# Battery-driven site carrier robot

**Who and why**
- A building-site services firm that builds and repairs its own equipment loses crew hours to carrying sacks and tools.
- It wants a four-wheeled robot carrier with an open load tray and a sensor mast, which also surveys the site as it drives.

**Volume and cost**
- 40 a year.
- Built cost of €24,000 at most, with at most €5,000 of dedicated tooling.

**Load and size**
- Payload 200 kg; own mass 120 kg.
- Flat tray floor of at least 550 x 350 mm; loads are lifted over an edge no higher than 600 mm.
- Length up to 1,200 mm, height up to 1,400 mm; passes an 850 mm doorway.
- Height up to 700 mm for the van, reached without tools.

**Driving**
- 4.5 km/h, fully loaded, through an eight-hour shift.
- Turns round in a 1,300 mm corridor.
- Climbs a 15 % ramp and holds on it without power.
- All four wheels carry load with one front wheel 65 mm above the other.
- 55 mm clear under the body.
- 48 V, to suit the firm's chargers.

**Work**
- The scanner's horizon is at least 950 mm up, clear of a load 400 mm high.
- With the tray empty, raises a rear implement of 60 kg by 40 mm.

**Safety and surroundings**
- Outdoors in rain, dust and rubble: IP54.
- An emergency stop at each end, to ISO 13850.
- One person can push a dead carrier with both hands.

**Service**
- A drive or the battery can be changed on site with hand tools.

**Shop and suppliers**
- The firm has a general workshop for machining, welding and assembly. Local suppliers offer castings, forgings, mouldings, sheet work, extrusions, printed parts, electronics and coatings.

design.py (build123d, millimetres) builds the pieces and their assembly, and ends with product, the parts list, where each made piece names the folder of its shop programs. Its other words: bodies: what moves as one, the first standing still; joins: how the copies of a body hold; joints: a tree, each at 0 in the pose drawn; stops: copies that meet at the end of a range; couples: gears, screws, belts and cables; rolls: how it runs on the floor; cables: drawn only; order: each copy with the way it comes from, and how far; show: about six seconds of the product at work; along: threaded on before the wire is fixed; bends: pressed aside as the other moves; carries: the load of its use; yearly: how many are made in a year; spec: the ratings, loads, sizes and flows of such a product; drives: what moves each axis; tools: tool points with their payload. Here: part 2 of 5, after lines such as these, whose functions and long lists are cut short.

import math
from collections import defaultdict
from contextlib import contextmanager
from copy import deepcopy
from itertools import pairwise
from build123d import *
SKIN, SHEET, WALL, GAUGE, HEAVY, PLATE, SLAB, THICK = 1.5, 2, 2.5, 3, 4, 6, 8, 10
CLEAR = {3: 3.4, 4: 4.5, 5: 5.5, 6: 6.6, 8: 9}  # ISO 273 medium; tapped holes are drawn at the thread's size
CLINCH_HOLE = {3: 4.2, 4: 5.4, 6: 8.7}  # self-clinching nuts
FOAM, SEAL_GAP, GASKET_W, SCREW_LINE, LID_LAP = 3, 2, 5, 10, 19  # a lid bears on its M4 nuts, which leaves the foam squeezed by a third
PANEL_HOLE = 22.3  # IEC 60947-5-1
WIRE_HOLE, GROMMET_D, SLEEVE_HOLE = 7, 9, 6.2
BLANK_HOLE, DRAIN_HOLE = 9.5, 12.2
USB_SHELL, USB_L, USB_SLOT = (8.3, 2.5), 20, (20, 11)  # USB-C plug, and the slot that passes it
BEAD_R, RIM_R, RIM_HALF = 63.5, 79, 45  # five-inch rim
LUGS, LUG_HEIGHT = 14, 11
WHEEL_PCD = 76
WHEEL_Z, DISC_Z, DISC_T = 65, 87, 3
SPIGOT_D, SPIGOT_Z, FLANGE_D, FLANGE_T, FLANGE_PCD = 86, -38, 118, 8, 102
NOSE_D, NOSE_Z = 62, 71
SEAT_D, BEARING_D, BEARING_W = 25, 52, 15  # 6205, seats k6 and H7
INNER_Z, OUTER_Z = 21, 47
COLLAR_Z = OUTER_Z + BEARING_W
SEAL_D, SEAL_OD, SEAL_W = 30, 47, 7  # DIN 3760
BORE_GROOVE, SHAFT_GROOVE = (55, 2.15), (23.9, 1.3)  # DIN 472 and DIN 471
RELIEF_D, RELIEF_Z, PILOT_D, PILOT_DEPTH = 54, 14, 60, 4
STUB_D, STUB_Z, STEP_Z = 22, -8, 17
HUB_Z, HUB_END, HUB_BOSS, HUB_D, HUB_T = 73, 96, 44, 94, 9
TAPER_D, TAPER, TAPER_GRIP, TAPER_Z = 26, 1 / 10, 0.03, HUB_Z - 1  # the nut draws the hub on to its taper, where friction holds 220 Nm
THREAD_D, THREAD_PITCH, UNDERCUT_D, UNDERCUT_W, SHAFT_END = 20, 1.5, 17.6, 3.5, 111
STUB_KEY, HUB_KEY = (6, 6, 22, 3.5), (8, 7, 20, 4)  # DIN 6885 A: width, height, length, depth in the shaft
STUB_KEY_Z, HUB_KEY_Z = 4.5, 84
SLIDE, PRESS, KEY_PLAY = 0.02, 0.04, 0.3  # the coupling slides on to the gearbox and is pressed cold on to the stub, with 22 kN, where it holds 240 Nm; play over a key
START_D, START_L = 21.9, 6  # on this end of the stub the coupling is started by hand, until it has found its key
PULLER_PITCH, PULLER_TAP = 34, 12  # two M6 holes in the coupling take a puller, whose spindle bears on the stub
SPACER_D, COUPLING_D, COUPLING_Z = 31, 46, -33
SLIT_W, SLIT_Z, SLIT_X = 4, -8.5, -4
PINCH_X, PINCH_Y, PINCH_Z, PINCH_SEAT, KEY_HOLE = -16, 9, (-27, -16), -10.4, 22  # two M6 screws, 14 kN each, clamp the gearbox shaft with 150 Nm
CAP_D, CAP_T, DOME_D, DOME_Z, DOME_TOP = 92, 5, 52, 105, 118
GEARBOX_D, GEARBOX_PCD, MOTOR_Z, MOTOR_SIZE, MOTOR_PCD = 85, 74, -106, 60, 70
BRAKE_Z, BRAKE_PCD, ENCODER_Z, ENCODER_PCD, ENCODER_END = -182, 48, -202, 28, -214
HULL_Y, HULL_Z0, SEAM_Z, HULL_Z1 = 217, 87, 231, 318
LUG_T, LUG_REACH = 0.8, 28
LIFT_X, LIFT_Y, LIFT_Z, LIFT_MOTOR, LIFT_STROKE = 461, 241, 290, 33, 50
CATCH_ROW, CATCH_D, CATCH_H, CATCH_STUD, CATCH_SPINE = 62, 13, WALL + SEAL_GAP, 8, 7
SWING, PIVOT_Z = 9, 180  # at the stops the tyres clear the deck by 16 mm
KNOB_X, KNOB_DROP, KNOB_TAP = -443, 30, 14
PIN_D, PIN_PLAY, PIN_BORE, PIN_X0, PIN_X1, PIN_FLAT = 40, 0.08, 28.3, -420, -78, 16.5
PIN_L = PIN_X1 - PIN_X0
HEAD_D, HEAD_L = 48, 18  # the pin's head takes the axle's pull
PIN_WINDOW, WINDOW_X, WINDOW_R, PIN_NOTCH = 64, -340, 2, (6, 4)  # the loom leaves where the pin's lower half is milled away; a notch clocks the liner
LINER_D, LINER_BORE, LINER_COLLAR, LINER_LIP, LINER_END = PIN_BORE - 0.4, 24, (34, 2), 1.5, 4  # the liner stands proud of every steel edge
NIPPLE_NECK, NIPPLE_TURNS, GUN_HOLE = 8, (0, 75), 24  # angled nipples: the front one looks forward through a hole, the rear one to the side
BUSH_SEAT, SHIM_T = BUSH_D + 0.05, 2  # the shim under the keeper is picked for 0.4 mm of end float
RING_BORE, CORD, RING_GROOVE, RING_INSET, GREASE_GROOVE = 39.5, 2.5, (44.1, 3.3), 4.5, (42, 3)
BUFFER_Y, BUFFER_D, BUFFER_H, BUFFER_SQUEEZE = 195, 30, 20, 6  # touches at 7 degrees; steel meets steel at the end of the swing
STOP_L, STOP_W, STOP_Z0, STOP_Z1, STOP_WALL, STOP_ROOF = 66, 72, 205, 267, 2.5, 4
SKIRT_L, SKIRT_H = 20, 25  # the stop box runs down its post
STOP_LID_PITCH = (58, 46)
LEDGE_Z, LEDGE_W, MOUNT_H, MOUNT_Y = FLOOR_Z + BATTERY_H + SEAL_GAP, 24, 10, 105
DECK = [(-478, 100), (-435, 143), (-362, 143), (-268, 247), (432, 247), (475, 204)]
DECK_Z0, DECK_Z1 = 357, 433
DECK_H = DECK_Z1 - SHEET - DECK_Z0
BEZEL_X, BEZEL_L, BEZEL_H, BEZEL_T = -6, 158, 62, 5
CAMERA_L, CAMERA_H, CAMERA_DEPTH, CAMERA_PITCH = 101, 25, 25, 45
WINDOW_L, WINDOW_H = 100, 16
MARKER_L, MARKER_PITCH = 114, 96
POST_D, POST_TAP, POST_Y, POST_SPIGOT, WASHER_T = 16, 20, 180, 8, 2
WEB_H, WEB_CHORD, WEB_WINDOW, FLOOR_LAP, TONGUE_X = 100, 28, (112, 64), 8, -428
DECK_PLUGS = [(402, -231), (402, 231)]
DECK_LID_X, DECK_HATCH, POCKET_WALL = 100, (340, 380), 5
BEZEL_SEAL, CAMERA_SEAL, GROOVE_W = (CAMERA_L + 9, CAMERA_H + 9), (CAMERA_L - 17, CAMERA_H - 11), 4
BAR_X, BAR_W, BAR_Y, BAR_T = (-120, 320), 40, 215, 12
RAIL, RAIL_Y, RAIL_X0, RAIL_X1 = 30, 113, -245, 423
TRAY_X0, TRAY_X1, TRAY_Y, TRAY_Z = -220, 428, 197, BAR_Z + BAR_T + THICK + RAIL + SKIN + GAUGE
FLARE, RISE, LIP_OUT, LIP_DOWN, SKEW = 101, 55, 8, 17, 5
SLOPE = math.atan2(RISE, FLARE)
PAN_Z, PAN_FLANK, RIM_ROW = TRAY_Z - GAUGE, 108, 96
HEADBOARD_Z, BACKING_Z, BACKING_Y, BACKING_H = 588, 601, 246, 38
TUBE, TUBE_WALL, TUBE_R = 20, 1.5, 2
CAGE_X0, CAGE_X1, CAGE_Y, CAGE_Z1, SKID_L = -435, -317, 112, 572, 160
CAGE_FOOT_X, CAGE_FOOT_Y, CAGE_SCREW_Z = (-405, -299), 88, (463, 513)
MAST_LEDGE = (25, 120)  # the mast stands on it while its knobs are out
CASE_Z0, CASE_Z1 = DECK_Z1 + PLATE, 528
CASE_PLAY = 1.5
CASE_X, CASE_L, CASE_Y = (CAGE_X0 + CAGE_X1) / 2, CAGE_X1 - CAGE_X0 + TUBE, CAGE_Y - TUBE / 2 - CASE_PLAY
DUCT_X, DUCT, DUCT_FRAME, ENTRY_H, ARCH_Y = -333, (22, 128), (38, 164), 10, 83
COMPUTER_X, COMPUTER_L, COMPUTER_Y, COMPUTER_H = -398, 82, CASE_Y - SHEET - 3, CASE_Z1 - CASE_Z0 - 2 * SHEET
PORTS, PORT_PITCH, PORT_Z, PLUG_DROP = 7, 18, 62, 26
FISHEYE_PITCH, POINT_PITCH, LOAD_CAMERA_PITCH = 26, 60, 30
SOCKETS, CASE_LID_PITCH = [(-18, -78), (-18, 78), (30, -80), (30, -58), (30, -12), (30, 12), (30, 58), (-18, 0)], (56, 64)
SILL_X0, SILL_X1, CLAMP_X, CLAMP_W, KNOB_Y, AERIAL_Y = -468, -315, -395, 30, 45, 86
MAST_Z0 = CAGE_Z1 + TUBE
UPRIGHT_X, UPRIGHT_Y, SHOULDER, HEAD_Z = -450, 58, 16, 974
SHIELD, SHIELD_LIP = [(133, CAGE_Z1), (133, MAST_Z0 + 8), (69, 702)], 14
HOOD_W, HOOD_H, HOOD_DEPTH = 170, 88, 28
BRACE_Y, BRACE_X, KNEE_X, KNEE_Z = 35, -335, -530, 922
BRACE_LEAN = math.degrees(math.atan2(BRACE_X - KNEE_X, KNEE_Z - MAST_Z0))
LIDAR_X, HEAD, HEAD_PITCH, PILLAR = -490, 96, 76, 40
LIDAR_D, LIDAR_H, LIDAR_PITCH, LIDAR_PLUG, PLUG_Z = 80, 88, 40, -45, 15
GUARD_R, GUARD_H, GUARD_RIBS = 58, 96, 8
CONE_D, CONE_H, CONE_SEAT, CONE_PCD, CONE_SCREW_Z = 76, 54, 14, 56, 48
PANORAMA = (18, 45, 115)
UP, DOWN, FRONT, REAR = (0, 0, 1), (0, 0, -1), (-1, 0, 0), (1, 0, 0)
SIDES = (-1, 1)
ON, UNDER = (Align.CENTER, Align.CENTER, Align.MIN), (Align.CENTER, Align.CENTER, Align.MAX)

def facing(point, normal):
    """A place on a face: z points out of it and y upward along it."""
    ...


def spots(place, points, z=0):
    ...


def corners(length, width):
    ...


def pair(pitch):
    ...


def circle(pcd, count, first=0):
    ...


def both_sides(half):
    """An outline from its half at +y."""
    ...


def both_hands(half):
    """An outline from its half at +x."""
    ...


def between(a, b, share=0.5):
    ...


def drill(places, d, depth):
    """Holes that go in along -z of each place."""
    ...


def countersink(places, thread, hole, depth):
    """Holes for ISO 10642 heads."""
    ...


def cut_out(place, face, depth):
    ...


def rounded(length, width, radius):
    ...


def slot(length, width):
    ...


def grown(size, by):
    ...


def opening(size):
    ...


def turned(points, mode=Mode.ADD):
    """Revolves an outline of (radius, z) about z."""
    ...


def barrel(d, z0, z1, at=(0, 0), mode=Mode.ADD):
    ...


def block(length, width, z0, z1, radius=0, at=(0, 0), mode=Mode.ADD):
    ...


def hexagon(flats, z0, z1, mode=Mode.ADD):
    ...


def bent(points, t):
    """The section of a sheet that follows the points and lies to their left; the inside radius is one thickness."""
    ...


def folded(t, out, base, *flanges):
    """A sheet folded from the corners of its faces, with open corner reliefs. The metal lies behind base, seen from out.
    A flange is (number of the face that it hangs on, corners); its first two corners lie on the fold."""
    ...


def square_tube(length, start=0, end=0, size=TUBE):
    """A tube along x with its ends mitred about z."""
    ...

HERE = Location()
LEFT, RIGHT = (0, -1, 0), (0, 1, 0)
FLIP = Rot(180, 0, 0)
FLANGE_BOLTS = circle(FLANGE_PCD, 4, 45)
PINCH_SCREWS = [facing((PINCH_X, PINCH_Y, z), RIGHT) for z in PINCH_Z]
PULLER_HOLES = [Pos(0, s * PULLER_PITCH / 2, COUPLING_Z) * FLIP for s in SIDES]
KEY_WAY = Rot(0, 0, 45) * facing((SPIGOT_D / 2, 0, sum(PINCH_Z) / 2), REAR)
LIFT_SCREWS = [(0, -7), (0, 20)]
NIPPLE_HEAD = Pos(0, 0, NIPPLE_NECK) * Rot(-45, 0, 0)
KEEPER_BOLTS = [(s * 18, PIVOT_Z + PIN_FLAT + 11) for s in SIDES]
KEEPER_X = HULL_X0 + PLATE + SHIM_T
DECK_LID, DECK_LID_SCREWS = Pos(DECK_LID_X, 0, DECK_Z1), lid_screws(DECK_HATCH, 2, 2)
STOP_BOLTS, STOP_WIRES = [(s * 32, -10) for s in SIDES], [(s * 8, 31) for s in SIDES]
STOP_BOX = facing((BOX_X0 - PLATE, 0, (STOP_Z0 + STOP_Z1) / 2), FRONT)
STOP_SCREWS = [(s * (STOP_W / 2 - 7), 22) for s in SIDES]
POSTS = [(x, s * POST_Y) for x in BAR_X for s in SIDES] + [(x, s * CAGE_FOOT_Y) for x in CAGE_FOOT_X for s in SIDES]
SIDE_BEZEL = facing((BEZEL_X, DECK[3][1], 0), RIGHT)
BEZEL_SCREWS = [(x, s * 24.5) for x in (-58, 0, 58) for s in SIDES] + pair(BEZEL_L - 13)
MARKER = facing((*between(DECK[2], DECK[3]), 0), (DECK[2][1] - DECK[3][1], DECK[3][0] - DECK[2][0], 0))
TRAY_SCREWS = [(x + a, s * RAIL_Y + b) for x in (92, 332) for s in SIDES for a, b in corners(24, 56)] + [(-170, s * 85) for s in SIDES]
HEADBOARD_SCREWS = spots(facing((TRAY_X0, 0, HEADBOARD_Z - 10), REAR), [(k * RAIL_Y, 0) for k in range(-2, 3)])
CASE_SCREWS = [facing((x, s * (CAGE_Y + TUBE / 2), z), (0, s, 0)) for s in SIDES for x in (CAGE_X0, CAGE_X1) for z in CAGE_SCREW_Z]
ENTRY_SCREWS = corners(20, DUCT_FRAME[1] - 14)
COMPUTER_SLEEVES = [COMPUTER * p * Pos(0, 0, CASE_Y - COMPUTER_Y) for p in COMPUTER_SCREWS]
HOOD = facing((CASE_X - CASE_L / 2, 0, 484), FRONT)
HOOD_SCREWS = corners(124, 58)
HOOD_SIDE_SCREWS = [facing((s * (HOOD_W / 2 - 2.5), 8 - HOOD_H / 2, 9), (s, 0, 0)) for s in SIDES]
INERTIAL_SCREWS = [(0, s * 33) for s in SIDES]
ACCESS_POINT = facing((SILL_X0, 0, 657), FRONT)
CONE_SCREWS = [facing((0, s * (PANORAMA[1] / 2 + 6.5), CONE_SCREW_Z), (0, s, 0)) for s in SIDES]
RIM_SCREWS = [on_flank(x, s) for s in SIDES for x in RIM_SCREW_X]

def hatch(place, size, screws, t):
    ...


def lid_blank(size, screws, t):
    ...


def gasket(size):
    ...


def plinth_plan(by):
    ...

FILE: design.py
def pin_window(length, drop, radius):
    """Takes away what lies more than drop under the axis of the pin."""
    with BuildSketch(Plane.YZ) as window:
        with Locations((-drop - PIN_D / 2, WINDOW_X - PIN_X0)):
            RectangleRounded(PIN_D, length, radius)
    extrude(window.sketch, amount=PIN_D, both=True, mode=Mode.SUBTRACT)


def make_pivot_pin():
    r, head, bore = (PIN_D - PIN_PLAY) / 2, (HEAD_D - PIN_PLAY) / 2, PIN_BORE / 2
    with BuildPart() as pin:  # hollow for the cables
        turned([(bore + 1, 0), (head - 1, 0), (head, 1), (head, HEAD_L), (r, HEAD_L), (r, PIN_L - 3), (r - 1, PIN_L), (bore + 1, PIN_L), (bore, PIN_L - 1), (bore, 1)])
        with Locations((0, PIN_FLAT, KEEPER_X - PIN_X0 - 0.1)):
            Box(PIN_D, PIN_D, PLATE + 0.2, align=(Align.CENTER, Align.MIN, Align.MIN), mode=Mode.SUBTRACT)
        pin_window(PIN_WINDOW, 0, WINDOW_R)
        cut_out(facing((0, -PIN_D / 2, PIN_L), LEFT), slot(2 * PIN_NOTCH[1], PIN_NOTCH[0]).rotate(Axis.Z, 90), PIN_D / 2)
    return pin.part


def make_pin_liner():
    r, bore, (collar, rim) = LINER_D / 2, LINER_BORE / 2, LINER_COLLAR
    start, middle = WINDOW_X - PIN_X0 - PIN_WINDOW / 2 - 2 * LINER_END, WINDOW_X - PIN_X0
    with BuildPart() as liner:  # the loom twists in it, and meets only rounded nylon
        turned([(bore, start), (r - 0.5, start), (r, start + 1), (r, PIN_L), (collar / 2, PIN_L), (collar / 2, PIN_L + rim), (bore, PIN_L + rim)])
        fillet(liner.edges().group_by(Axis.Z)[-1].sort_by(SortBy.RADIUS)[0], 3)
        pin_window(PIN_WINDOW - 2 * LINER_END, LINER_LIP, 5)
        fillet(liner.edges().filter_by(lambda e: e.bounding_box().max.Y < 0.01 - LINER_LIP and abs(e.center().Z - middle) < PIN_WINDOW / 2
                                       and math.hypot(*tuple(e @ 0.5)[:2]) < bore + 0.01), 1.2)
        with BuildSketch(Plane.XZ.offset(bore + 1)):
            with Locations((0, PIN_L - 1)):
                Circle(PIN_NOTCH[0] / 2 - 0.3)
            split(bisect_by=Plane.XZ.offset(-PIN_L), keep=Keep.TOP)
        extrude(amount=3.5)
    return liner.part


def make_keeper_plate():
    with BuildPart() as keeper:  # after DIN 15058
        block(58, 21.8, 0, PLATE, 3)
        drill(spots(HERE, [(y, 0) for y, _ in KEEPER_BOLTS], PLATE), CLEAR[6], PLATE)
    return keeper.part


def make_keeper_shim():
    with BuildPart() as shim:
        block(58, 14, 0, SHIM_T, 3)
        drill(spots(HERE, [(y, 0) for y, _ in KEEPER_BOLTS], SHIM_T), CLEAR[6], SHIM_T)
    return shim.part


def make_stop_post():
    low, high, rise = -30, STOP_Z1 - PIVOT_Z, STOP_BOX.position.Z - PIVOT_Z
    with BuildPart() as post:
        with BuildSketch():
            Polygon(*both_hands([(42, low), (42, 12), (STOP_W / 2, 24), (STOP_W / 2, high)]), align=None)
        extrude(amount=PLATE)
        drill(spots(HERE, STOP_BOLTS, PLATE), CLEAR[6], PLATE)
        drill(spots(Pos(0, rise), STOP_SCREWS, PLATE), CLEAR[4], PLATE)
        drill(spots(HERE, STOP_WIRES, PLATE), GROMMET_D, PLATE)
    return post.part


def make_stop_box():
    height, wall, depth = STOP_Z1 - STOP_Z0, STOP_WALL, STOP_L - STOP_WALL
    with BuildPart() as box:
        block(STOP_W, height, 0, depth, 4)
        block(STOP_W, 2 * SKIRT_H, 0, SKIRT_L, 4, at=(0, -height / 2))
        block(STOP_W - 2 * wall, SKIRT_H - wall, 0, SKIRT_L - wall, 2, at=(0, (wall - height - SKIRT_H) / 2), mode=Mode.SUBTRACT)
        block(STOP_W - 2 * wall, height - wall - STOP_ROOF, 0, depth, 2, at=(0, (wall - STOP_ROOF) / 2), mode=Mode.SUBTRACT)
        for point in corners(*STOP_LID_PITCH):
            block(12, 14, depth - 13, depth, 3, at=point)
        drill(spots(HERE, corners(*STOP_LID_PITCH), depth), 2.3, 12)
        for x, y in STOP_SCREWS:
            block(12, 16, 0, 14, 2, at=(x, y))
        drill([p * FLIP for p in spots(HERE, STOP_SCREWS)], 3.2, 13)
        drill([facing((0, height / 2, STOP_L / 2), RIGHT), facing((STOP_W / 2, -11, STOP_L / 2), REAR)], PANEL_HOLE, STOP_ROOF)
    return box.part


def make_stop_lid():
    with BuildPart() as lid:
        block(STOP_W, STOP_Z1 - STOP_Z0, -STOP_WALL, 0, 4)
        fillet(lid.edges().group_by(Axis.Z)[-1], 1.5)
        drill(spots(HERE, corners(*STOP_LID_PITCH)), CLEAR[3], STOP_WALL)
    return lid.part


# ---- Drive cartridge


def make_bearing_housing():
    spigot, flange, nose, bore, seal = SPIGOT_D / 2, FLANGE_D / 2, NOSE_D / 2, BEARING_D / 2, SEAL_OD / 2
    pilot, relief, groove = PILOT_D / 2, RELIEF_D / 2, INNER_Z - BORE_GROOVE[1]
    with BuildPart() as housing:
        turned([(pilot + 0.5, SPIGOT_Z), (spigot - 1, SPIGOT_Z), (spigot, SPIGOT_Z + 1), (spigot, 0), (flange, 0), (flange, FLANGE_T - 1), (flange - 1, FLANGE_T),
                (nose, FLANGE_T), (nose, NOSE_Z - 1), (nose - 1, NOSE_Z), (seal + 0.5, NOSE_Z), (seal, NOSE_Z - 0.5), (seal, COLLAR_Z), (bore, COLLAR_Z),
                (bore, INNER_Z), (BORE_GROOVE[0] / 2, INNER_Z), (BORE_GROOVE[0] / 2, groove), (bore, groove), (bore, RELIEF_Z + 1), (relief, RELIEF_Z),
                (relief, SPIGOT_Z + PILOT_DEPTH), (pilot, SPIGOT_Z + PILOT_DEPTH), (pilot, SPIGOT_Z + 0.5)])
        drill(spots(HERE, FLANGE_BOLTS, FLANGE_T), CLEAR[8], FLANGE_T)
        drill(spots(HERE, circle(GEARBOX_PCD, 4), FLANGE_T), CLEAR[6], FLANGE_T - SPIGOT_Z)
        drill([KEY_WAY], KEY_HOLE, SPIGOT_D / 2)  # a key reaches the coupling's screws here
    return housing.part


def key_seat(d, key, z):
    """The place of a key on the floor of its keyway, on the +x side of a shaft."""
    return Plane((d / 2 - key[3], 0, z), x_dir=UP, z_dir=REAR).location


def keyway(d, key, z0, z1):
    """A keyway right through a hub."""
    top = d / 2 - key[3] + key[1] + KEY_PLAY
    block(top, key[0], z0, z1, at=(top / 2, 0), mode=Mode.SUBTRACT)


def taper(z, grip=0):
    return (TAPER_D + grip - TAPER * (z - HUB_Z)) / 2


def make_stub_shaft():
    start, stub, seat, collar, thread = START_D / 2, (STUB_D + PRESS) / 2, SEAT_D / 2 + 0.005, SEAL_D / 2, THREAD_D / 2
    groove, shoulder = INNER_Z - SHAFT_GROOVE[1], HUB_END - 1
    with BuildPart() as shaft:
        turned([(0, STUB_Z), (start - 1, STUB_Z), (start, STUB_Z + 1), (start, STUB_Z + START_L), (stub, STUB_Z + START_L + 0.5), (stub, STEP_Z),
                (seat - 0.5, STEP_Z), (seat, STEP_Z + 0.5), (seat, groove),
                (SHAFT_GROOVE[0] / 2, groove), (SHAFT_GROOVE[0] / 2, INNER_Z), (seat, INNER_Z), (seat, COLLAR_Z), (collar - 0.5, COLLAR_Z), (collar, COLLAR_Z + 1),
                (collar, TAPER_Z), (taper(TAPER_Z, TAPER_GRIP), TAPER_Z), (taper(shoulder, TAPER_GRIP), shoulder), (UNDERCUT_D / 2, shoulder),
                (UNDERCUT_D / 2, shoulder + UNDERCUT_W), (thread, shoulder + UNDERCUT_W), (thread, SHAFT_END - 1), (thread - 1, SHAFT_END), (0, SHAFT_END)])
        for d, key, z in ((STUB_D, STUB_KEY, STUB_KEY_Z), (SEAT_D, HUB_KEY, HUB_KEY_Z)):
            extrude(key_seat(d, key, z) * slot(key[2], key[0]), amount=key[1], dir=REAR, mode=Mode.SUBTRACT)
    return shaft.part


def make_bearing_spacer():
    with BuildPart() as spacer:
        barrel(SPACER_D, INNER_Z + BEARING_W, OUTER_Z)
        barrel(SEAT_D + 0.2, INNER_Z, COLLAR_Z, mode=Mode.SUBTRACT)
    return spacer.part


def make_coupling():
    bore, r = STUB_D / 2, COUPLING_D / 2
    with BuildPart() as coupling:
        turned([(bore + 0.5, COUPLING_Z), (r, COUPLING_Z), (r, STEP_Z - 1), (r - 1, STEP_Z), (bore + 0.5, STEP_Z), (bore, STEP_Z - 0.5), (bore, COUPLING_Z + 0.5)])
        keyway(STUB_D, STUB_KEY, COUPLING_Z, STEP_Z)
        block(r, SLIT_W, COUPLING_Z, SLIT_Z, at=(-r / 2, 0), mode=Mode.SUBTRACT)
        block(r, COUPLING_D, SLIT_Z - SLIT_W / 2, SLIT_Z + SLIT_W / 2, at=(SLIT_X - r / 2, 0), mode=Mode.SUBTRACT)
        block(r, r, COUPLING_Z, SLIT_Z, at=(PINCH_SEAT - r / 2, PINCH_Y + r / 2), mode=Mode.SUBTRACT)
        drill(PINCH_SCREWS, CLEAR[6], PINCH_Y)
        drill(PINCH_SCREWS, 6, COUPLING_D)
        drill(PULLER_HOLES, 6, PULLER_TAP)
        drill(PULLER_HOLES, 5, PULLER_TAP + 4)
    return coupling.part


def make_wheel_hub():
    boss, back = HUB_BOSS / 2, DISC_Z - HUB_T
    with BuildPart() as hub:
        turned([(taper(HUB_Z) + 0.5, HUB_Z), (boss, HUB_Z), (boss, back), (HUB_D / 2, back), (HUB_D / 2, DISC_Z - 0.5), (HUB_D / 2 - 0.5, DISC_Z), (boss, DISC_Z),
                (boss, HUB_END - 1), (boss - 1, HUB_END), (taper(HUB_END), HUB_END), (taper(HUB_Z + 0.5), HUB_Z + 0.5)])
        keyway(SEAT_D, HUB_KEY, HUB_Z, HUB_END)
        drill(spots(HERE, circle(WHEEL_PCD, 4), DISC_Z), 8, HUB_T)
    return hub.part


CAP_Z = DISC_Z + DISC_T
DOME_R = ((DOME_D / 2) ** 2 + (DOME_TOP - DOME_Z) ** 2) / (2 * (DOME_TOP - DOME_Z))
CAP_ROOM = [(HUB_BOSS / 2 + 0.25, CAP_Z), (HUB_BOSS / 2 + 0.25, HUB_END + 7), (18, HUB_END + 14), (11, SHAFT_END + 1), (0, SHAFT_END + 1)]


def make_hub_cap():
    rim, face = CAP_D / 2, CAP_Z + CAP_T
    with BuildPart() as cap:
        with BuildSketch(Plane.XZ):
            with BuildLine():
                Polyline((0, DOME_TOP), *CAP_ROOM[::-1], (rim, CAP_Z), (rim, face - 1), (rim - 1, face), (DOME_D / 2, face), (DOME_D / 2, DOME_Z))
                RadiusArc((DOME_D / 2, DOME_Z), (0, DOME_TOP), -DOME_R)
            make_face()
        revolve(axis=Axis.Z)
        drill(spots(HERE, circle(WHEEL_PCD, 4), face), CLEAR[8], CAP_T)
    return cap.part


# ---- Deck


def bezel_holes(place):
    cut_out(place, slot(CAMERA_L + 8, CAMERA_H + 8), SHEET)
    drill(spots(place, BEZEL_SCREWS), CLINCH_HOLE[4], SHEET)

def make_deck_side():
    ends = [between(a, b, 0.9 / math.dist(a, b)) for a, b in ((DECK[-1], DECK[-2]), (DECK[0], DECK[1]))]
    with BuildPart() as side:
        extrude(bent([ends[0], *DECK[-2:0:-1], ends[1]], SHEET), amount=DECK_H / 2, both=True)
        bezel_holes(SIDE_BEZEL)
        drill(spots(MARKER, pair(MARKER_PITCH)), CLINCH_HOLE[4], SHEET)
        drill([MARKER], WIRE_HOLE, SHEET)
    return side.part


def make_deck_front():
    with BuildPart() as front:
        block(2 * DECK[0][1] - 1.8, DECK_H, -SHEET, 0)
        bezel_holes(HERE)
    return front.part


def make_deck_tail():
    with BuildPart() as tail:
        block(2 * DECK[-1][1] - 1.8, DECK_H, -SHEET, 0)
        cut_out(HERE, slot(WINDOW_L + 0.3, WINDOW_H + 0.3), SHEET)
    return tail.part


def make_deck_top():
    with BuildPart() as top:
        with BuildSketch() as plan:
            Polygon(*both_sides(DECK), align=None)
            fillet(plan.vertices(), 2 * SHEET)
        extrude(amount=-SHEET)
        drill(spots(HERE, POSTS), CLEAR[8], SHEET)
        drill(spots(HERE, DECK_PLUGS), BLANK_HOLE, SHEET)
        cut_out(Pos(DUCT_X, 0), opening(DUCT), SHEET)  # cables to the computer
        hatch(Pos(DECK_LID_X, 0), DECK_HATCH, DECK_LID_SCREWS, SHEET)  # battery and electrics come out here
    return top.part


def make_deck_lid():
    with BuildPart() as lid:
        lid_blank(DECK_HATCH, DECK_LID_SCREWS, SHEET)
    return lid.part


def make_deck_gasket():
    return gasket(DECK_HATCH)


def make_duct_frame():
    with BuildPart() as frame:  # keeps standing water from the cable way
        block(*DUCT_FRAME, 0, SLAB, 5)
        cut_out(Pos(0, 0, SLAB), opening(DUCT), SLAB)
        drill(spots(HERE, ENTRY_SCREWS, SLAB), 4, SLAB)
    return frame.part


def make_duct_gasket():
    return gasket(DUCT)


def slot_ring(size, play=0):
    with BuildSketch() as ring:
        SlotOverall(*grown(size, GROOVE_W - play))
        SlotOverall(*grown(size, play), mode=Mode.SUBTRACT)
    return ring.sketch


def make_bezel_gasket():
    with BuildPart() as ring:
        extrude(slot_ring(BEZEL_SEAL, 0.1), amount=FOAM)
    return ring.part


def make_camera_gasket():
    with BuildPart() as ring:
        extrude(slot_ring(CAMERA_SEAL, 0.1), amount=FOAM)
    return ring.part


def make_deck_floor():
    with BuildPart() as floor:
        with BuildSketch() as plan:
            Polygon(*both_sides(DECK), align=None)
            offset(amount=-SHEET, kind=Kind.INTERSECTION)
            fillet(plan.vertices(), GAUGE)
            with BuildSketch(mode=Mode.SUBTRACT):  # the rim lies on the plinth's seal
                add(plinth_plan(-FLOOR_LAP))
                split(bisect_by=Plane.YZ.offset(TONGUE_X))
        extrude(amount=SHEET)
    return floor.part


def make_deck_lug():
    with BuildPart() as lug:  # the knob under the nose draws it down on the hull
        barrel(POST_D, 0, DECK_Z0 - HULL_Z1)
        turned([(0, 0), (3, 0), (3, KNOB_TAP), (2.5, KNOB_TAP), (2.5, KNOB_TAP + 4), (0, KNOB_TAP + 4.9)], Mode.SUBTRACT)
    return lug.part


def make_camera_bezel():
    back = BEZEL_T - 1 - CAMERA_DEPTH
    with BuildPart() as bezel:
        with BuildSketch() as face:
            Rectangle(BEZEL_L, BEZEL_H)
            chamfer(face.vertices(), 8)
        extrude(amount=BEZEL_T)
        chamfer(bezel.edges().group_by(Axis.Z)[-1], 1)
        extrude(slot(CAMERA_L + 6, CAMERA_H + 6), amount=back - POCKET_WALL)  # the camera's pocket
        cut_out(Pos(0, 0, BEZEL_T), slot(CAMERA_L + 0.6, CAMERA_H + 0.6), BEZEL_T - back)
        drill(spots(HERE, BEZEL_SCREWS, BEZEL_T), 8, 1.5)
        drill(spots(HERE, BEZEL_SCREWS, BEZEL_T), CLEAR[4], BEZEL_T)
        drill(spots(HERE, pair(CAMERA_PITCH), back), CLEAR[3], POCKET_WALL)
        cut_out(Pos(0, 0, back), slot(*USB_SLOT), POCKET_WALL)
        cut_out(FLIP, slot_ring(BEZEL_SEAL), SEAL_GAP)  # grooves for the gaskets
        cut_out(Pos(0, 0, back), slot_ring(CAMERA_SEAL), SEAL_GAP)
    return bezel.part


def make_tail_window():
    with BuildPart() as window:
        extrude(slot(WINDOW_L, WINDOW_H), amount=-SHEET)
    return window.part


def make_camera_strap():
    half, depth = CAMERA_L / 2 + 5, CAMERA_DEPTH + SHEET
    section = [(half + 18, SHEET), (half, SHEET), (half, depth), (-half, depth), (-half, SHEET), (-half - 18, SHEET)]
    with BuildPart() as strap:
        extrude(Plane.XZ * bent(section, SHEET), amount=11, both=True)
        drill(spots(HERE, pair(CAMERA_PITCH), depth), CLEAR[3], SHEET)
        cut_out(Pos(0, 0, depth), slot(*USB_SLOT), SHEET)
    return strap.part


# ---- Tray and cradle

CREASE = GAUGE * math.tan(SLOPE / 2)
PAN_UNDER = PAN_Z - SKIN


def tray_lip(a, b, start, end):
    """The lip under the rim from a to b, which runs clockwise; start and end say whether it is mitred there."""
    a, b = Vector(a), Vector(b)
    along = (b - a).normalized()
    drop = Vector(UP).cross(along) * LIP_OUT + Vector(DOWN) * LIP_DOWN
    mitre, seam = LIP_OUT * math.tan(math.pi / 8), 1.3
    return [a + along * seam * start, b - along * seam * end, b + drop + along * (mitre - seam) * end, a + drop - along * (mitre - seam) * start]


def make_tray():
    rim_x, rim_y, rim_z = TRAY_X1 + FLARE, TRAY_Y + FLARE, TRAY_Z + RISE
    floor = both_sides([(TRAY_X0, TRAY_Y, TRAY_Z), (TRAY_X1, TRAY_Y, TRAY_Z)])
    right = [floor[0], floor[1], (TRAY_X1 + SKEW, rim_y, rim_z), (TRAY_X0, rim_y, rim_z)]
    left = [(x, -y, z) for x, y, z in right]
    rear = [floor[1], floor[2], (rim_x, -TRAY_Y - SKEW, rim_z), (rim_x, TRAY_Y + SKEW, rim_z)]
    with BuildPart() as tray:
        add(folded(GAUGE, UP, floor, (0, right), (0, left), (0, rear),
                   (1, tray_lip(right[3], right[2], 0, 1)), (2, tray_lip(left[2], left[3], 1, 0)), (3, tray_lip(rear[3], rear[2], 1, 1))))
        countersink(spots(HERE, TRAY_SCREWS, TRAY_Z), 4, 4.8, GAUGE)
        drill(RIM_SCREWS, CLEAR[4], GAUGE)
    return tray.part


def make_tray_corner():
    a, b = (SKEW + 0.2, FLARE, RISE), (FLARE, SKEW + 0.2, RISE)
    root = [between((0.2, 0.2, 0), p, 0.02) for p in (b, a)]
    with BuildPart() as corner:
        add(folded(GAUGE, (Vector(b) - root[0]).cross(Vector(a) - root[0]), [a, b, *root], (0, tray_lip(a, b, 1, 1))))
    return corner.part


def make_headboard():
    rim_y, rim_z = TRAY_Y + FLARE, TRAY_Z + RISE
    with BuildPart() as board:
        with BuildSketch():
            Polygon(*both_hands([(TRAY_Y + CREASE, PAN_Z), (rim_y, rim_z - 4), (rim_y, rim_z + 12), (rim_y - 29, HEADBOARD_Z)]), align=None)
        extrude(amount=-GAUGE)
        drill([Pos(p.position.Y, p.position.Z) for p in HEADBOARD_SCREWS], CLEAR[4], GAUGE)
    return board.part


def make_cradle_pan():
    x1, y = TRAY_X1 + CREASE + 0.1, TRAY_Y + CREASE + 0.1
    out, top = PAN_FLANK * math.cos(SLOPE), PAN_Z + PAN_FLANK * math.sin(SLOPE)
    floor = both_sides([(TRAY_X0, y, PAN_Z), (x1, y, PAN_Z)])
    flanks = [[(TRAY_X0, s * y, PAN_Z), (x1, s * y, PAN_Z), (x1, s * (y + out), top), (TRAY_X0, s * (y + out), top)] for s in SIDES]
    rear = [floor[1], floor[2], (x1 + out, -y, top), (x1 + out, y, top)]
    level = Pos(0, 0, PAN_Z)
    with BuildPart() as pan:
        add(folded(SKIN, UP, floor, *[(0, f) for f in (*flanks, rear)]))
        for x, length in ((10, 350), (310, 190)):  # windows
            cut_out(level * Pos(x, 0), rounded(length, 146, 15), SKIN)
        for place in spots(level, [(x, s * 160) for x in (-20, 190) for s in SIDES]):
            cut_out(place, rounded(140, 44, 15), SKIN)
        drill(spots(level, POSTS[:4]), 20, SKIN)  # for the driver
        drill(spots(level, TRAY_SCREWS), CLINCH_HOLE[4], SKIN)
        drill(RIM_SCREWS, CLINCH_HOLE[4], GAUGE + SKIN + 1)
    return pan.part


def make_cradle_rail():
    return square_tube(RAIL_X1 - RAIL_X0, size=RAIL)


def make_cradle_rib():
    low, y, notch = PAN_UNDER - RAIL, TRAY_Y + CREASE + 0.6, RAIL / 2 + 0.1
    tip = (y + 80 * math.cos(SLOPE), PAN_UNDER + 80 * math.sin(SLOPE))
    with BuildPart() as rib:
        with BuildSketch():
            Polygon((RAIL_Y + notch, low), (y + 10, low), (tip[0], tip[1] - 12), tip, (y, PAN_UNDER), (RAIL_Y + notch, PAN_UNDER), align=None)
        extrude(amount=SHEET / 2, both=True)
    return rib.part


def make_cradle_end():
    with BuildPart() as end:
        with BuildSketch():
            Polygon(*both_hands([(RAIL_Y + 30, PAN_UNDER - 36), (TRAY_Y - 2, PAN_UNDER - 6), (TRAY_Y - 2, PAN_UNDER)]), align=None)
        extrude(amount=SHEET)
    return end.part


def make_cradle_foot():
    with BuildPart() as foot:
        block(BAR_W, 50, 0, THICK, 3)
        drill([Pos(0, 0, THICK)], 8, THICK)
    return foot.part


def make_eye_pad():
    with BuildPart() as pad:
        block(32, 22, 0, THICK, 3)
        drill([Pos(0, 0, THICK)], 8, THICK)
    return pad.part


def make_headboard_post():
    tube = square_tube(*TUBES["headboard_post"])
    with BuildPart() as post:
        add(tube)
        drill([Pos(x, 0, TUBE / 2) for x in POST_HOLES], 9, TUBE)  # room for a nut
    return post.part


def make_headboard_rail():
    x = TRAY_X0 - GAUGE
    with BuildPart() as rail:
        extrude(Plane.XZ * bent([(x, BACKING_Z - BACKING_H), (x, BACKING_Z), (x - SHEET - TUBE, BACKING_Z)], SHEET), amount=BACKING_Y, both=True)
        drill(HEADBOARD_SCREWS, CLINCH_HOLE[4], GAUGE + SHEET)
    return rail.part


def make_headboard_fascia():
    x0, x1, y = RAIL_X0 - SHEET, TRAY_X0 - GAUGE, BACKING_Y + SHEET
    with BuildPart() as fascia:  # closes the rail toward the mast and at both ends
        extrude(Pos(0, 0, BACKING_Z - BACKING_H) * bent([(x1, y), (x0, y), (x0, -y), (x1, -y)], SHEET), amount=BACKING_H - SHEET, dir=UP)
    return fascia.part


def make_cross_bar():
    with BuildPart() as bar:
        block(BAR_W, 2 * BAR_Y, 0, BAR_T, 3)
        drill(spots(HERE, [(0, s * POST_Y) for s in SIDES], BAR_T), CLEAR[8], BAR_T)
        countersink([Pos(0, s * RAIL_Y) * FLIP for s in SIDES], 8, CLEAR[8], BAR_T)
    return bar.part


# ---- Mast

LEG_L = CAGE_Z1 - TUBE / 2 - DECK_Z1 - TUBE
CROSS_L = 2 * CAGE_Y - TUBE
UPRIGHT_L = HEAD_Z - SHOULDER - MAST_Z0
SHOULDER_L = SHOULDER * math.sqrt(2)
YOKE_L = 2 * (UPRIGHT_Y - SHOULDER)
BRACE_L = math.hypot(BRACE_X - KNEE_X, KNEE_Z - MAST_Z0)
LEG_HOLES = [z - DECK_Z1 - TUBE for z in CAGE_SCREW_Z]
POST_HOLES = [HEADBOARD_SCREWS[0].position.Z - PAN_UNDER]
YOKE_HOLES = [(YOKE_L + s * LOAD_CAMERA_PITCH) / 2 for s in SIDES]
TUBES = {  # length, and the mitres at both ends
    "cage_skid": (SKID_L, 0, 0), "cage_leg": (LEG_L, 0, -45), "cage_rail": (CAGE_X1 - CAGE_X0, 45, -45), "cross_tube": (CROSS_L, 0, 0),
    "mast_sill": (SILL_X1 - SILL_X0, 0, 0), "upright": (UPRIGHT_L, 0, -22.5), "shoulder": (SHOULDER_L, 22.5, -22.5), "yoke": (YOKE_L, 22.5, -22.5),
    "brace": (BRACE_L, -BRACE_LEAN, -BRACE_LEAN / 2), "neck": (HEAD_Z - KNEE_Z, BRACE_LEAN / 2, -45), "head_rail": (UPRIGHT_X - TUBE / 2 - KNEE_X, 45, 0),
    "knee_tube": (2 * BRACE_Y - TUBE, 0, 0), "headboard_post": (BACKING_Z - 2 * SHEET - PAN_UNDER, 0, 0)}


def make_cage_skid():
    return square_tube(*TUBES["cage_skid"])


def make_cage_leg():
    tube = square_tube(*TUBES["cage_leg"])
    with BuildPart() as leg:
        add(tube)
        drill([Pos(x, 0, TUBE / 2) for x in LEG_HOLES], SLEEVE_HOLE, TUBE)
    return leg.part


def make_cage_rail():
    return square_tube(*TUBES["cage_rail"])


def make_cross_tube():
    return square_tube(*TUBES["cross_tube"])


def make_mast_sill():
    return square_tube(*TUBES["mast_sill"])


def make_upright():
    return square_tube(*TUBES["upright"])


def make_shoulder():
    return square_tube(*TUBES["shoulder"])


def make_yoke():
    tube = square_tube(*TUBES["yoke"])
    with BuildPart() as yoke:
        add(tube)
        drill([Pos(x, 0, TUBE / 2) for x in YOKE_HOLES], SLEEVE_HOLE, TUBE)
    return yoke.part


def make_brace():
    return square_tube(*TUBES["brace"])


def make_neck():
    return square_tube(*TUBES["neck"])


def make_head_rail():
    return square_tube(*TUBES["head_rail"])


def make_knee_tube():
    return square_tube(*TUBES["knee_tube"])


def make_cage_foot():
    with BuildPart() as foot:
        block(28, CROSS_L, 0, PLATE)
        countersink([Pos(0, s * CAGE_FOOT_Y, PLATE) for s in SIDES], 8, 9.5, PLATE)
    return foot.part


def make_cage_bar():
    with BuildPart() as bar:
        block(CLAMP_W, CROSS_L, -THICK, 0)
        drill([Pos(0, s * KNOB_Y) for s in SIDES], 6, THICK)
    return bar.part


def make_mast_ledge():
    with BuildPart() as ledge:
        block(*MAST_LEDGE, -PLATE, 0)
    return ledge.part


def make_clamp_bar():
    with BuildPart() as bar:
        block(CLAMP_W, CROSS_L, 0, THICK)
        drill([Pos(0, s * KNOB_Y, THICK) for s in SIDES], CLEAR[6], THICK)
        drill([Pos(0, s * AERIAL_Y, THICK) for s in SIDES], 6, THICK)
    return bar.part


def make_cage_gusset():
    with BuildPart() as gusset:
        with BuildSketch():
            Polygon((6, 0), (0, -6), (0, -32), (16, -29), (52, -6), (52, 0), align=None)
        extrude(amount=WALL / 2, both=True)
    return gusset.part


def make_mast_lug():
    with BuildPart() as lug:
        block(32, 58, 0, PLATE, 4, at=(0, 29))
        drill([Pos(0, 41, PLATE)], 7, PLATE)
    return lug.part


def make_mast_shield():
    face = [(x, y, SHEET) for x, y in both_hands(SHIELD)]
    edge = [between(*SHIELD[1:], share) for share in (0.06, 0.92)]
    lips = [[(s * x, y, z) for z, ends in ((SHEET, edge), (SHEET - SHIELD_LIP, edge[::-1])) for x, y in ends] for s in SIDES]
    with BuildPart() as shield:
        add(folded(SHEET, UP, face, *[(0, lip) for lip in lips]))
        drill(spots(Pos(0, ACCESS_POINT.position.Z), pair(POINT_PITCH), SHEET), CLEAR[4], SHEET)
    return shield.part


def make_head_plate():
    with BuildPart() as plate:
        block(HEAD + 4, HEAD, -PLATE, 0, 4)
        drill(spots(HERE, corners(HEAD_PITCH, HEAD_PITCH)), 4, PLATE)
        drill(spots(HERE, INERTIAL_SCREWS), 3, PLATE)
        drill([HERE], 5, PLATE)
    return plate.part


def make_lidar_plinth():
    half = HEAD / 2
    with BuildPart() as plinth:
        extrude(Plane.YZ * bent([(-half, PILLAR), (-half, 0), (half, 0), (half, PILLAR)], SHEET), amount=half - 2, both=True)
        drill(spots(HERE, corners(HEAD_PITCH, HEAD_PITCH), SHEET), CLEAR[4], SHEET)
        drill(spots(HERE, INERTIAL_SCREWS, SHEET), CLEAR[3], SHEET)
    return plinth.part


def make_lidar_plate():
    with BuildPart() as plate:
        block(HEAD, HEAD, -SLAB, 0, 5)
        drill(spots(HERE, corners(HEAD_PITCH, HEAD_PITCH)), CLEAR[4], SLAB)
        drill(spots(HERE, corners(LIDAR_PITCH, LIDAR_PITCH)), CLEAR[3], SLAB)
    return plate.part


def make_lidar_guard():
    inner, r, top = LIDAR_D / 2 + 3, GUARD_R, GUARD_H
    with BuildPart() as guard:
        block(HEAD, HEAD, 0, 4, 5)
        barrel(2 * inner, 0, 4, mode=Mode.SUBTRACT)
        barrel(CONE_D, top - 4, top)
        with BuildSketch(Plane.XZ, mode=Mode.PRIVATE) as rib:
            Polygon((inner, 4), (r - 7, 4), (r, 13), (r, top - 16), (r - 13, top), (CONE_D / 2 - 3, top), (CONE_D / 2 - 3, top - 4), (inner - 1, top - 5),
                    (r - 10, top - 17), (r - 10, 16), align=None)
            with Locations(*[(r - 5, 22 + 9 * k) for k in range(7)]):
                Circle(2.5, mode=Mode.SUBTRACT)
        for k in range(GUARD_RIBS):
            extrude(Rot(0, 0, (k + 0.5) * 360 / GUARD_RIBS) * rib.sketch, amount=2, both=True)
        drill(spots(HERE, corners(HEAD_PITCH, HEAD_PITCH), 4), CLEAR[4], 4)
        drill(spots(HERE, circle(CONE_PCD, 4, 45), top), CLEAR[3], 4)
    return guard.part


def make_camera_cone():
    rows = [(0, CONE_D, CONE_D, 36), (12, 54, 69, 25), (26, 39, 65, 16), (40, 30, 62, 11), (CONE_H, 24, 60, 8)]  # z, thickness, width, corner
    with BuildPart() as cone:
        loft([Pos(0, 0, z) * rounded(a, b, r) for z, a, b, r in rows])
        block(PANORAMA[0] + 0.6, PANORAMA[1] + 0.6, CONE_SEAT, CONE_H, 4, mode=Mode.SUBTRACT)
        block(CONE_D, PANORAMA[1] - 4, CONE_H / 2, CONE_H, mode=Mode.SUBTRACT)
        drill([FLIP], 30, CONE_SEAT - 5)
        drill([FLIP], 6.8, CONE_SEAT)
        drill([p * FLIP for p in spots(HERE, circle(CONE_PCD, 4, 45))], 2.3, 10.5)
        drill([facing((0, s * CONE_D / 2, 31), (0, s, 0)) for s in SIDES], 6, CONE_D / 2)
        drill([p * Pos(0, 0, 6) for p in CONE_SCREWS], 6.5, 6)
        drill(CONE_SCREWS, 2.3, 7)
        with PolarLocations(CONE_D / 2, GUARD_RIBS):
            with Locations((0, 0, 2)):
                Box(8, 7, 2.5, align=ON, mode=Mode.SUBTRACT)
    return cone.part


def make_computer_tray():
    top = CASE_Z1 - SHEET
    with BuildPart() as tray:
        extrude(Plane.YZ.offset(CASE_X) * bent([(-CASE_Y, top), (-CASE_Y, CASE_Z0), (CASE_Y, CASE_Z0), (CASE_Y, top)], SHEET), amount=CASE_L / 2 - 4.2, both=True)
        drill(CASE_SCREWS, CLINCH_HOLE[4], TUBE + CASE_PLAY + SHEET)
        cut_out(Pos(CASE_X + CASE_L / 2, 0, CASE_Z0 + SHEET), rounded(2 * (CASE_X + CASE_L / 2 - DUCT_X) + DUCT_FRAME[0] + 4, 2 * ARCH_Y, 3), SHEET)
        drill(COMPUTER_SLEEVES, SLEEVE_HOLE, SHEET)
    return tray.part


def make_computer_cover():
    x0, x1 = CASE_X - CASE_L / 2, CASE_X + CASE_L / 2
    top = Pos(COMPUTER_X, 0, CASE_Z1)
    with BuildPart() as cover:
        extrude(Plane.XZ * bent([(x1, CASE_Z0), (x1, CASE_Z1), (x0, CASE_Z1), (x0, CASE_Z0)], SHEET), amount=CASE_Y, both=True)
        drill(spots(top, SOCKETS), 13, SHEET)
        drill(spots(top, corners(*CASE_LID_PITCH)), CLEAR[4], SHEET)
        drill(spots(HOOD, HOOD_SCREWS), CLINCH_HOLE[4], SHEET)
        drill(spots(HOOD, pair(FISHEYE_PITCH)), CLINCH_HOLE[3], SHEET)
        cut_out(facing((x1, 0, CASE_Z0), REAR), rounded(2 * ARCH_Y, 2 * (PORT_Z + 14), 5), SHEET)  # the plugs are reached here
    return cover.part


def make_camera_hood():
    width, height, depth = HOOD_W, HOOD_H, HOOD_DEPTH
    with BuildPart() as hood:
        with BuildSketch() as face:
            Rectangle(width, height)
            chamfer(face.vertices().group_by(Axis.Y)[-1], 8)
        extrude(amount=depth)
        chamfer(hood.edges().group_by(Axis.Z)[-1], 7)
        block(width - 66, height - 12, 0, depth - 13, 4, mode=Mode.SUBTRACT)
        block(96, 58, depth - 10, depth, 6, mode=Mode.SUBTRACT)
        drill([Pos(0, 0, depth)], 21, depth)
        block(5, height, 0, 5, mode=Mode.SUBTRACT)  # the camera's lead is laid in at the top, and water leaves below
        for s in SIDES:
            block(26, 42, 0, depth - 3, 3, at=(s * (width / 2 - 17), 0), mode=Mode.SUBTRACT)
        drill(spots(HERE, HOOD_SCREWS, depth), 9, depth - 6)
        drill(spots(HERE, HOOD_SCREWS, depth), CLEAR[4], depth)
        drill([p * Pos(0, 0, 3) for p in HOOD_SIDE_SCREWS], 6.5, 3)
        drill(HOOD_SIDE_SCREWS, 2.3, 8)
    return hood.part


# ---- Standard parts

CAP_HEADS = {3: (5.5, 2.5), 4: (7, 3), 5: (8.5, 4), 6: (10, 5), 8: (13, 6)}
BUTTON_HEADS = {3: (5.7, 1.65, 2), 4: (7.6, 2.2, 2.5), 6: (10.5, 3.3, 4), 8: (14, 4.4, 5)}


def shank(d, length):
    return [(0, -length), (0.4 * d, -length), (d / 2, 0.1 * d - length)]


def make_cap_screw(d, length):
    head, key = CAP_HEADS[d]
    with BuildPart() as screw:
        turned([*shank(d, length), (d / 2, 0), (head / 2, 0), (head / 2, 0.9 * d), (head / 2 - 0.1 * d, d), (0, d)])
        hexagon(key, 0.45 * d, d, Mode.SUBTRACT)
    return screw.part


def make_button_screw(d, length):
    head, height, key = BUTTON_HEADS[d]
    with BuildPart() as screw:
        turned([*shank(d, length), (d / 2, 0), (head / 2, 0), (head / 2, 0.15 * height), (0.45 * head, 0.45 * height), (0.62 * key, height), (0, height)])
        hexagon(key, 0.3 * height, height, Mode.SUBTRACT)
    return screw.part


def make_countersunk_screw(d, length):
    with BuildPart() as screw:
        turned([*shank(d, length), (d / 2, -0.62 * d), (1.12 * d, 0), (0, 0)])
        hexagon(0.625 * d, -0.44 * d, 0, Mode.SUBTRACT)
    return screw.part


def make_hexagon_screw(d, length):
    with BuildPart() as screw:
        turned([*shank(d, length), (d / 2, 0), (0, 0)])
        hexagon(13, 0, 5.3)
    return screw.part


def make_tapping_screw(d, length):
    with BuildPart() as screw:
        turned([(0, -length), (0.1 * d, -length), (d / 2, 0.8 * d - length), (d / 2, 0), (0.95 * d, 0), (0.95 * d, 0.48 * d), (0.62 * d, 0.83 * d), (0, 0.83 * d)])
        for a, b in ((d, 0.2 * d), (0.2 * d, d)):
            block(a, b, 0.4 * d, d, mode=Mode.SUBTRACT)
    return screw.part


def make_nut(d, flats, height):
    with BuildPart() as nut:
        hexagon(flats, 0, height)
        barrel(d, 0, height, mode=Mode.SUBTRACT)
    return nut.part


def make_ring(bore, outside, z0, z1):
    with BuildPart() as ring:
        barrel(outside, z0, z1)
        barrel(bore, z0, z1, mode=Mode.SUBTRACT)
    return ring.part


def make_clinch_nut(d, outside, height):
    with BuildPart() as nut:
        turned([(d / 2, -0.9), (CLINCH_HOLE[d] / 2, -0.9), (CLINCH_HOLE[d] / 2, 0), (outside / 2, 0), (outside / 2, height), (d / 2, height)])
    return nut.part


def make_circlip(bore, outside, t):
    with BuildPart() as clip:
        barrel(outside, -t, 0)
        barrel(bore, -t, 0, mode=Mode.SUBTRACT)
        block(4, outside / 2, -t, 0, at=(0, -outside / 4 - 1), mode=Mode.SUBTRACT)
    return clip.part


def make_key(key):
    with BuildPart() as bar:
        extrude(slot(key[2], key[0]), amount=key[1])
    return bar.part


def make_shaft_seal():
    lip, r = SEAL_D / 2, SEAL_OD / 2
    with BuildPart() as seal:
        turned([(r, -SEAL_W), (r, 0), (lip, 0), (lip + 1, -2), (lip, -5), (lip + 2.5, -6), (lip + 3, -2), (r - 2, -2), (r - 2, -SEAL_W)])
    return seal.part


def make_cable_tie():
    with BuildPart() as tie:
        block(TUBE + 14, TUBE + 2, 0, 4, TUBE_R + 1, at=(6, 0))
        block(6, 5, -0.5, 4.5, 1, at=(16, -TUBE / 2 - 3))
        block(22, 1, 0, 4, at=(29, -TUBE / 2 - 3))
        block(TUBE + 12, TUBE, -1, 5, TUBE_R, at=(6, 0), mode=Mode.SUBTRACT)
    return tie.part


def make_grommet():
    r = GROMMET_D / 2
    with BuildPart() as grommet:
        turned([(2.1, -2), (6.5, -2), (6.5, 0), (r, 0), (r, SHEET), (r + 0.8, SHEET), (r - 0.7, SHEET + 3), (2.1, SHEET + 3)])
    return grommet.part


def make_cable_bush():
    r, end = GROMMET_D / 2 + 0.2, WALL + PLATE
    with BuildPart() as bush:  # squeezed into its hole
        turned([(2.6, -2), (6.5, -2), (6.5, 0), (r, 0), (r, end - 1), (r - 0.7, end), (2.6, end)])
    return bush.part


def make_tube_plug(size):
    with BuildPart() as plug:
        block(size, size, 0, 2, TUBE_R)
        block(size - 2 * TUBE_WALL, size - 2 * TUBE_WALL, -8, 0, 1)
    return plug.part


def make_snap_plug(d, sheet, depth, head, height):
    r = d / 2
    with BuildPart() as plug:  # its barb catches behind the sheet
        turned([(0, -depth), (r - 0.7, -depth), (r + 0.5, -sheet), (r, -sheet), (r, 0), (head / 2, 0), (head / 2, height / 2), (head / 2 - 1, height), (0, height)])
    return plug.part


def make_pin_plug():
    r = PIN_BORE / 2 + 0.2
    with BuildPart() as plug:  # squeezed into the bore
        turned([(0, -12), (r - 0.7, -12), (r, -11), (r, 0), (17, 0), (17, 1), (16, 2), (0, 2)])
    return plug.part


def make_o_ring():
    with BuildPart() as ring:
        Torus((RING_BORE + CORD) / 2, CORD / 2)
    return ring.part


def make_grease_nipple():
    with BuildPart() as head:
        turned([(0, 0), (2.2, 0), (2.2, 9.5), (3.25, 11.5), (2, 14), (0, 14)])
    with BuildPart() as nipple:  # its taper thread lets it be turned to any side
        turned([*shank(6, 5.5), (3, 0), (0, 0)])
        hexagon(9, 0, NIPPLE_NECK)
        with Locations((0, 0, NIPPLE_NECK)):
            Sphere(4)
        add(NIPPLE_HEAD * head.part)
    return nipple.part


def make_pot_magnet():
    with BuildPart() as magnet:
        turned([*shank(5, CATCH_STUD), (2.5, 0), (CATCH_D / 2, 0), (CATCH_D / 2, CATCH_H), (0, CATCH_H)])
    return magnet.part


def make_earth_lug():
    with BuildPart() as lug:
        barrel(11, 0, LUG_T)
        block(5, 12, 0, LUG_T, at=(0, -8))
        with Locations(Pos(0, -12, LUG_T + 2.4) * Rot(90, 0, 0)):
            Cylinder(3, LUG_REACH - 12, align=ON)
        barrel(6.4, 0, LUG_T, mode=Mode.SUBTRACT)
    return lug.part


# ---- Bought units: wheels and drives


def make_rim():
    seat, half, web = BEAD_R, RIM_HALF, DISC_Z - WHEEL_Z
    with BuildPart() as rim:
        turned([(RIM_R, -half), (seat, -half), (seat, half), (RIM_R, half), (RIM_R, half + 6), (RIM_R - 3, half + 6), (RIM_R - 5, half + 3), (seat + 1, half + 2),
                (seat - 2, half - 2), (seat - 2, web + 10), (seat - 9, web + DISC_T), (HUB_BOSS / 2 + 0.1, web + DISC_T), (HUB_BOSS / 2 + 0.1, web), (seat - 2, web),
                (seat - 2, 2 - half), (seat + 1, -half - 2), (RIM_R, -half - 3)])
        drill(spots(HERE, circle(WHEEL_PCD, 4), web + DISC_T), CLEAR[8], DISC_T)
        with Locations(Rot(0, 0, 110) * Pos(seat - 4.5, 0, web + 5) * Rot(0, -18, 0)):
            Cylinder(3.2, 28, align=ON)  # valve
    return rim.part


def make_tyre(radius, width):
    """Tractor tread: two staggered rows of lugs that run from the crown back over the shoulders."""
    half, crown, wall = width / 2, radius - LUG_HEIGHT, 5

    def casing(top, shoulder, bulge, bead, rib=0):
        with BuildSketch(Plane.XZ) as section:
            with BuildLine():
                for s in SIDES:
                    Polyline((BEAD_R, 0), (BEAD_R, s * bead), (RIM_R + 1, s * bead))
                    side = ThreePointArc((RIM_R + 1, s * bead), ((RIM_R + shoulder) / 2, s * bulge), (shoulder, s * (bulge - 5)))
                ThreePointArc((shoulder, 5 - bulge), (top, 0), (shoulder, bulge - 5))
            make_face()
            if rib:
                with Locations(*[(p.X, s * p.Y) for p in (side @ 0.2, side @ 0.84) for s in SIDES]):
                    Circle(rib)
        return section.sketch

    with BuildPart() as lug:
        with BuildSketch(Plane.YZ.offset(crown - 42)):
            Polygon((-42, -3), (-33, -8), (6, 23), (36, half), (18, half), (-5, 28), align=None)
        extrude(amount=56)
        with BuildSketch(Plane.XZ):
            with BuildLine():
                flank = [(radius - 13, half - 4), (crown - 18, half - 1.5), (crown - 25, half - 6)]
                Polyline(*flank, *[(r, -z) for r, z in reversed(flank)])
                ThreePointArc((flank[0][0], -flank[0][1]), (radius, 0), flank[0])
            make_face()
        revolve(axis=Axis.Z, mode=Mode.INTERSECT)
    with BuildPart() as spoke:  # the mould's radial lines on both sidewalls
        extrude(casing(crown, crown - 20, half + 0.7, RIM_HALF + 0.7), amount=0.6, both=True)
        with Locations((RIM_R + 8, 0, 0)):
            Box((crown - 20 - RIM_R) / 2, 2, 2 * width, align=(Align.MIN, Align.CENTER, Align.CENTER), mode=Mode.INTERSECT)
    rows = [lug.part, lug.part.mirror(Plane.XY)]
    with BuildPart() as tyre:
        revolve(casing(crown, crown - 20, half, RIM_HALF, 1), Axis.Z)
        add([deepcopy(rows[k % 2]).rotate(Axis.Z, k * 180 / LUGS) for k in range(2 * LUGS)])
        add([deepcopy(spoke.part).rotate(Axis.Z, (k + 0.5) * 45) for k in range(8)])
        revolve(casing(crown - wall, crown - 20 - wall, half - wall, RIM_HALF - 2 * wall), Axis.Z, mode=Mode.SUBTRACT)
    return tyre.part

def make_gearbox_case():
    front = SPIGOT_Z + PILOT_DEPTH - 1
    with BuildPart() as case:
        barrel(GEARBOX_D, SPIGOT_Z, MOTOR_Z + 14)
        barrel(PILOT_D - 0.04, SPIGOT_Z, front)
        block(MOTOR_SIZE + 2, MOTOR_SIZE + 2, MOTOR_Z, MOTOR_Z + 14, 6)
        turned([(0, front), (12.55, front), (12.55, SPIGOT_Z - 11.9), (30.5, SPIGOT_Z - 11.9), (30.5, SPIGOT_Z - 36.1), (15.05, SPIGOT_Z - 36.1),
                (15.05, MOTOR_Z + 4), (25, MOTOR_Z + 4), (25, MOTOR_Z), (0, MOTOR_Z)], Mode.SUBTRACT)
        drill(spots(HERE, circle(GEARBOX_PCD, 4), SPIGOT_Z), 6, 11)
        drill([p * FLIP for p in spots(HERE, circle(MOTOR_PCD, 4, 45), MOTOR_Z)], 5, 11)
    return case.part


def make_gearbox_output():
    with BuildPart() as output:
        barrel(STUB_D - SLIDE, STUB_Z - 1, COUPLING_Z - 0.3)
        barrel(25, COUPLING_Z - 0.3, SPIGOT_Z - 12)
        barrel(60, SPIGOT_Z - 12, SPIGOT_Z - 36)
        extrude(key_seat(STUB_D, STUB_KEY, STUB_Z - 13) * slot(STUB_KEY[2], STUB_KEY[0]), amount=STUB_KEY[1], dir=REAR)
    return output.part


def d_hole(d, z0, z1):
    """The hole for a shaft with a flat."""
    with BuildSketch(Plane.XY.offset(z0)) as section:
        Circle(d / 2)
        with Locations((0, d - 1)):
            Rectangle(d, d, mode=Mode.SUBTRACT)
    extrude(section.sketch, amount=z1 - z0, dir=UP, mode=Mode.SUBTRACT)


def make_gearbox_input():
    with BuildPart() as sun:
        barrel(30, SPIGOT_Z - 36.2, MOTOR_Z + 4.5)
        d_hole(14, MOTOR_Z, MOTOR_Z + 26)
    return sun.part


def make_motor_stator():
    with BuildPart() as stator:
        block(MOTOR_SIZE, MOTOR_SIZE, BRAKE_Z, MOTOR_Z, 3)
        barrel(49.96, MOTOR_Z, MOTOR_Z + 3)
        block(18, 10, BRAKE_Z + 12, BRAKE_Z + 36, 2, at=(0, MOTOR_SIZE / 2 + 4))  # keyed socket
        for x, y in circle(MOTOR_PCD + 10, 4, 45):
            block(18, 18, BRAKE_Z, MOTOR_Z - 8, 5, at=(x, y), mode=Mode.SUBTRACT)
        drill(spots(HERE, circle(MOTOR_PCD, 4, 45), MOTOR_Z), CLEAR[5], 8)
        turned([(0, MOTOR_Z + 3), (7.05, MOTOR_Z + 3), (7.05, MOTOR_Z - 9.9), (16, MOTOR_Z - 9.9), (16, BRAKE_Z + 9.9), (4.05, BRAKE_Z + 9.9), (4.05, BRAKE_Z), (0, BRAKE_Z)], Mode.SUBTRACT)
        drill([p * FLIP for p in spots(HERE, circle(BRAKE_PCD, 3, 270), BRAKE_Z)], 3, 8)
    return stator.part


def make_motor_rotor():
    with BuildPart() as rotor:
        barrel(14, MOTOR_Z + 25, MOTOR_Z - 10)
        barrel(31, MOTOR_Z - 10, BRAKE_Z + 10)
        barrel(8, BRAKE_Z + 10, ENCODER_END + 3)
        for d, z0, z1 in ((14, MOTOR_Z + 4, MOTOR_Z + 25), (8, ENCODER_END + 3, BRAKE_Z - 1)):
            block(d, d, z0, z1, at=(0, d - 1), mode=Mode.SUBTRACT)
    return rotor.part


def make_brake_body():
    with BuildPart() as brake:
        barrel(56, ENCODER_Z, BRAKE_Z)
        barrel(10, ENCODER_Z, BRAKE_Z, mode=Mode.SUBTRACT)
        barrel(39, BRAKE_Z - 2.9, BRAKE_Z - 8.1, mode=Mode.SUBTRACT)
        drill(spots(HERE, circle(BRAKE_PCD, 3, 270), BRAKE_Z), CLEAR[3], BRAKE_Z - ENCODER_Z)
        drill([p * FLIP for p in spots(HERE, pair(ENCODER_PCD), ENCODER_Z)], 3, 6)
    return brake.part


def make_keyed_disc(d, z0, z1):
    with BuildPart() as disc:
        barrel(d, z0, z1)
        d_hole(8, z0, z1)
    return disc.part


def make_encoder_body():
    with BuildPart() as encoder:
        barrel(38, ENCODER_END, ENCODER_Z)
        barrel(10, ENCODER_END + 2, ENCODER_Z, mode=Mode.SUBTRACT)
        barrel(22, ENCODER_Z - 2.9, ENCODER_Z - 7.1, mode=Mode.SUBTRACT)
        drill(spots(HERE, pair(ENCODER_PCD), ENCODER_Z), CLEAR[3], ENCODER_Z - ENCODER_END)
    return encoder.part


def make_lift_case():
    with BuildPart() as case:
        extrude(Pos(0, LIFT_MOTOR / 2, 0) * Rot(0, 0, 90) * slot(LIFT_MOTOR + 35, 35), amount=-16)
        barrel(12, 0, GAUGE + 1, at=(0, 6.5))
        for d, z0, z1 in ((35, -16, -36), (33, -36, -38), (35, -38, -88), (33, -88, -100)):
            barrel(d, z0, z1, at=(0, LIFT_MOTOR))
        barrel(30, -16, -152)
        barrel(34, -123, -127)
        with Locations(Pos(0, LIFT_MOTOR, -28) * Rot(0, 90, 0)):
            Cylinder(5, 52)  # a gland for the lead on either side
        barrel(16.1, -50, -152, mode=Mode.SUBTRACT)
        drill(spots(HERE, LIFT_SCREWS), 4, 9)
    return case.part


def make_lift_rod():
    with BuildPart() as rod:
        barrel(16, -50, -178)
        chamfer(rod.edges().sort_by(Axis.Z)[0], 1.5)
        drill([facing((8, 0, -169), REAR)], 6.2, 16)
    return rod.part


def make_buffer():
    with BuildPart() as buffer:
        barrel(BUFFER_D, 0, BUFFER_H)
        barrel(8, -THICK, 0)
    return buffer.part


def make_rubber_mount():
    with BuildPart() as mount:
        barrel(15, 0, MOUNT_H)
        barrel(4, -6, 0)
        drill([Pos(0, 0, MOUNT_H)], 4, 6)
    return mount.part


def make_star_knob(stud):
    with BuildPart() as knob:
        barrel(42, 15, 26)
        drill(spots(HERE, circle(50, 6), 26), 16, 11)
        fillet(knob.edges().filter_by(Axis.Z), 2)
        barrel(16, 0, 15)
        barrel(6, -stud, 0)
    return knob.part


def make_lashing_eye():
    with BuildPart() as eye:
        barrel(20, 0, 6)
        barrel(8, -9, 0)
        with Locations(Pos(0, 0, 19) * Rot(90, 0, 0)):
            Torus(14, 4)
    return eye.part
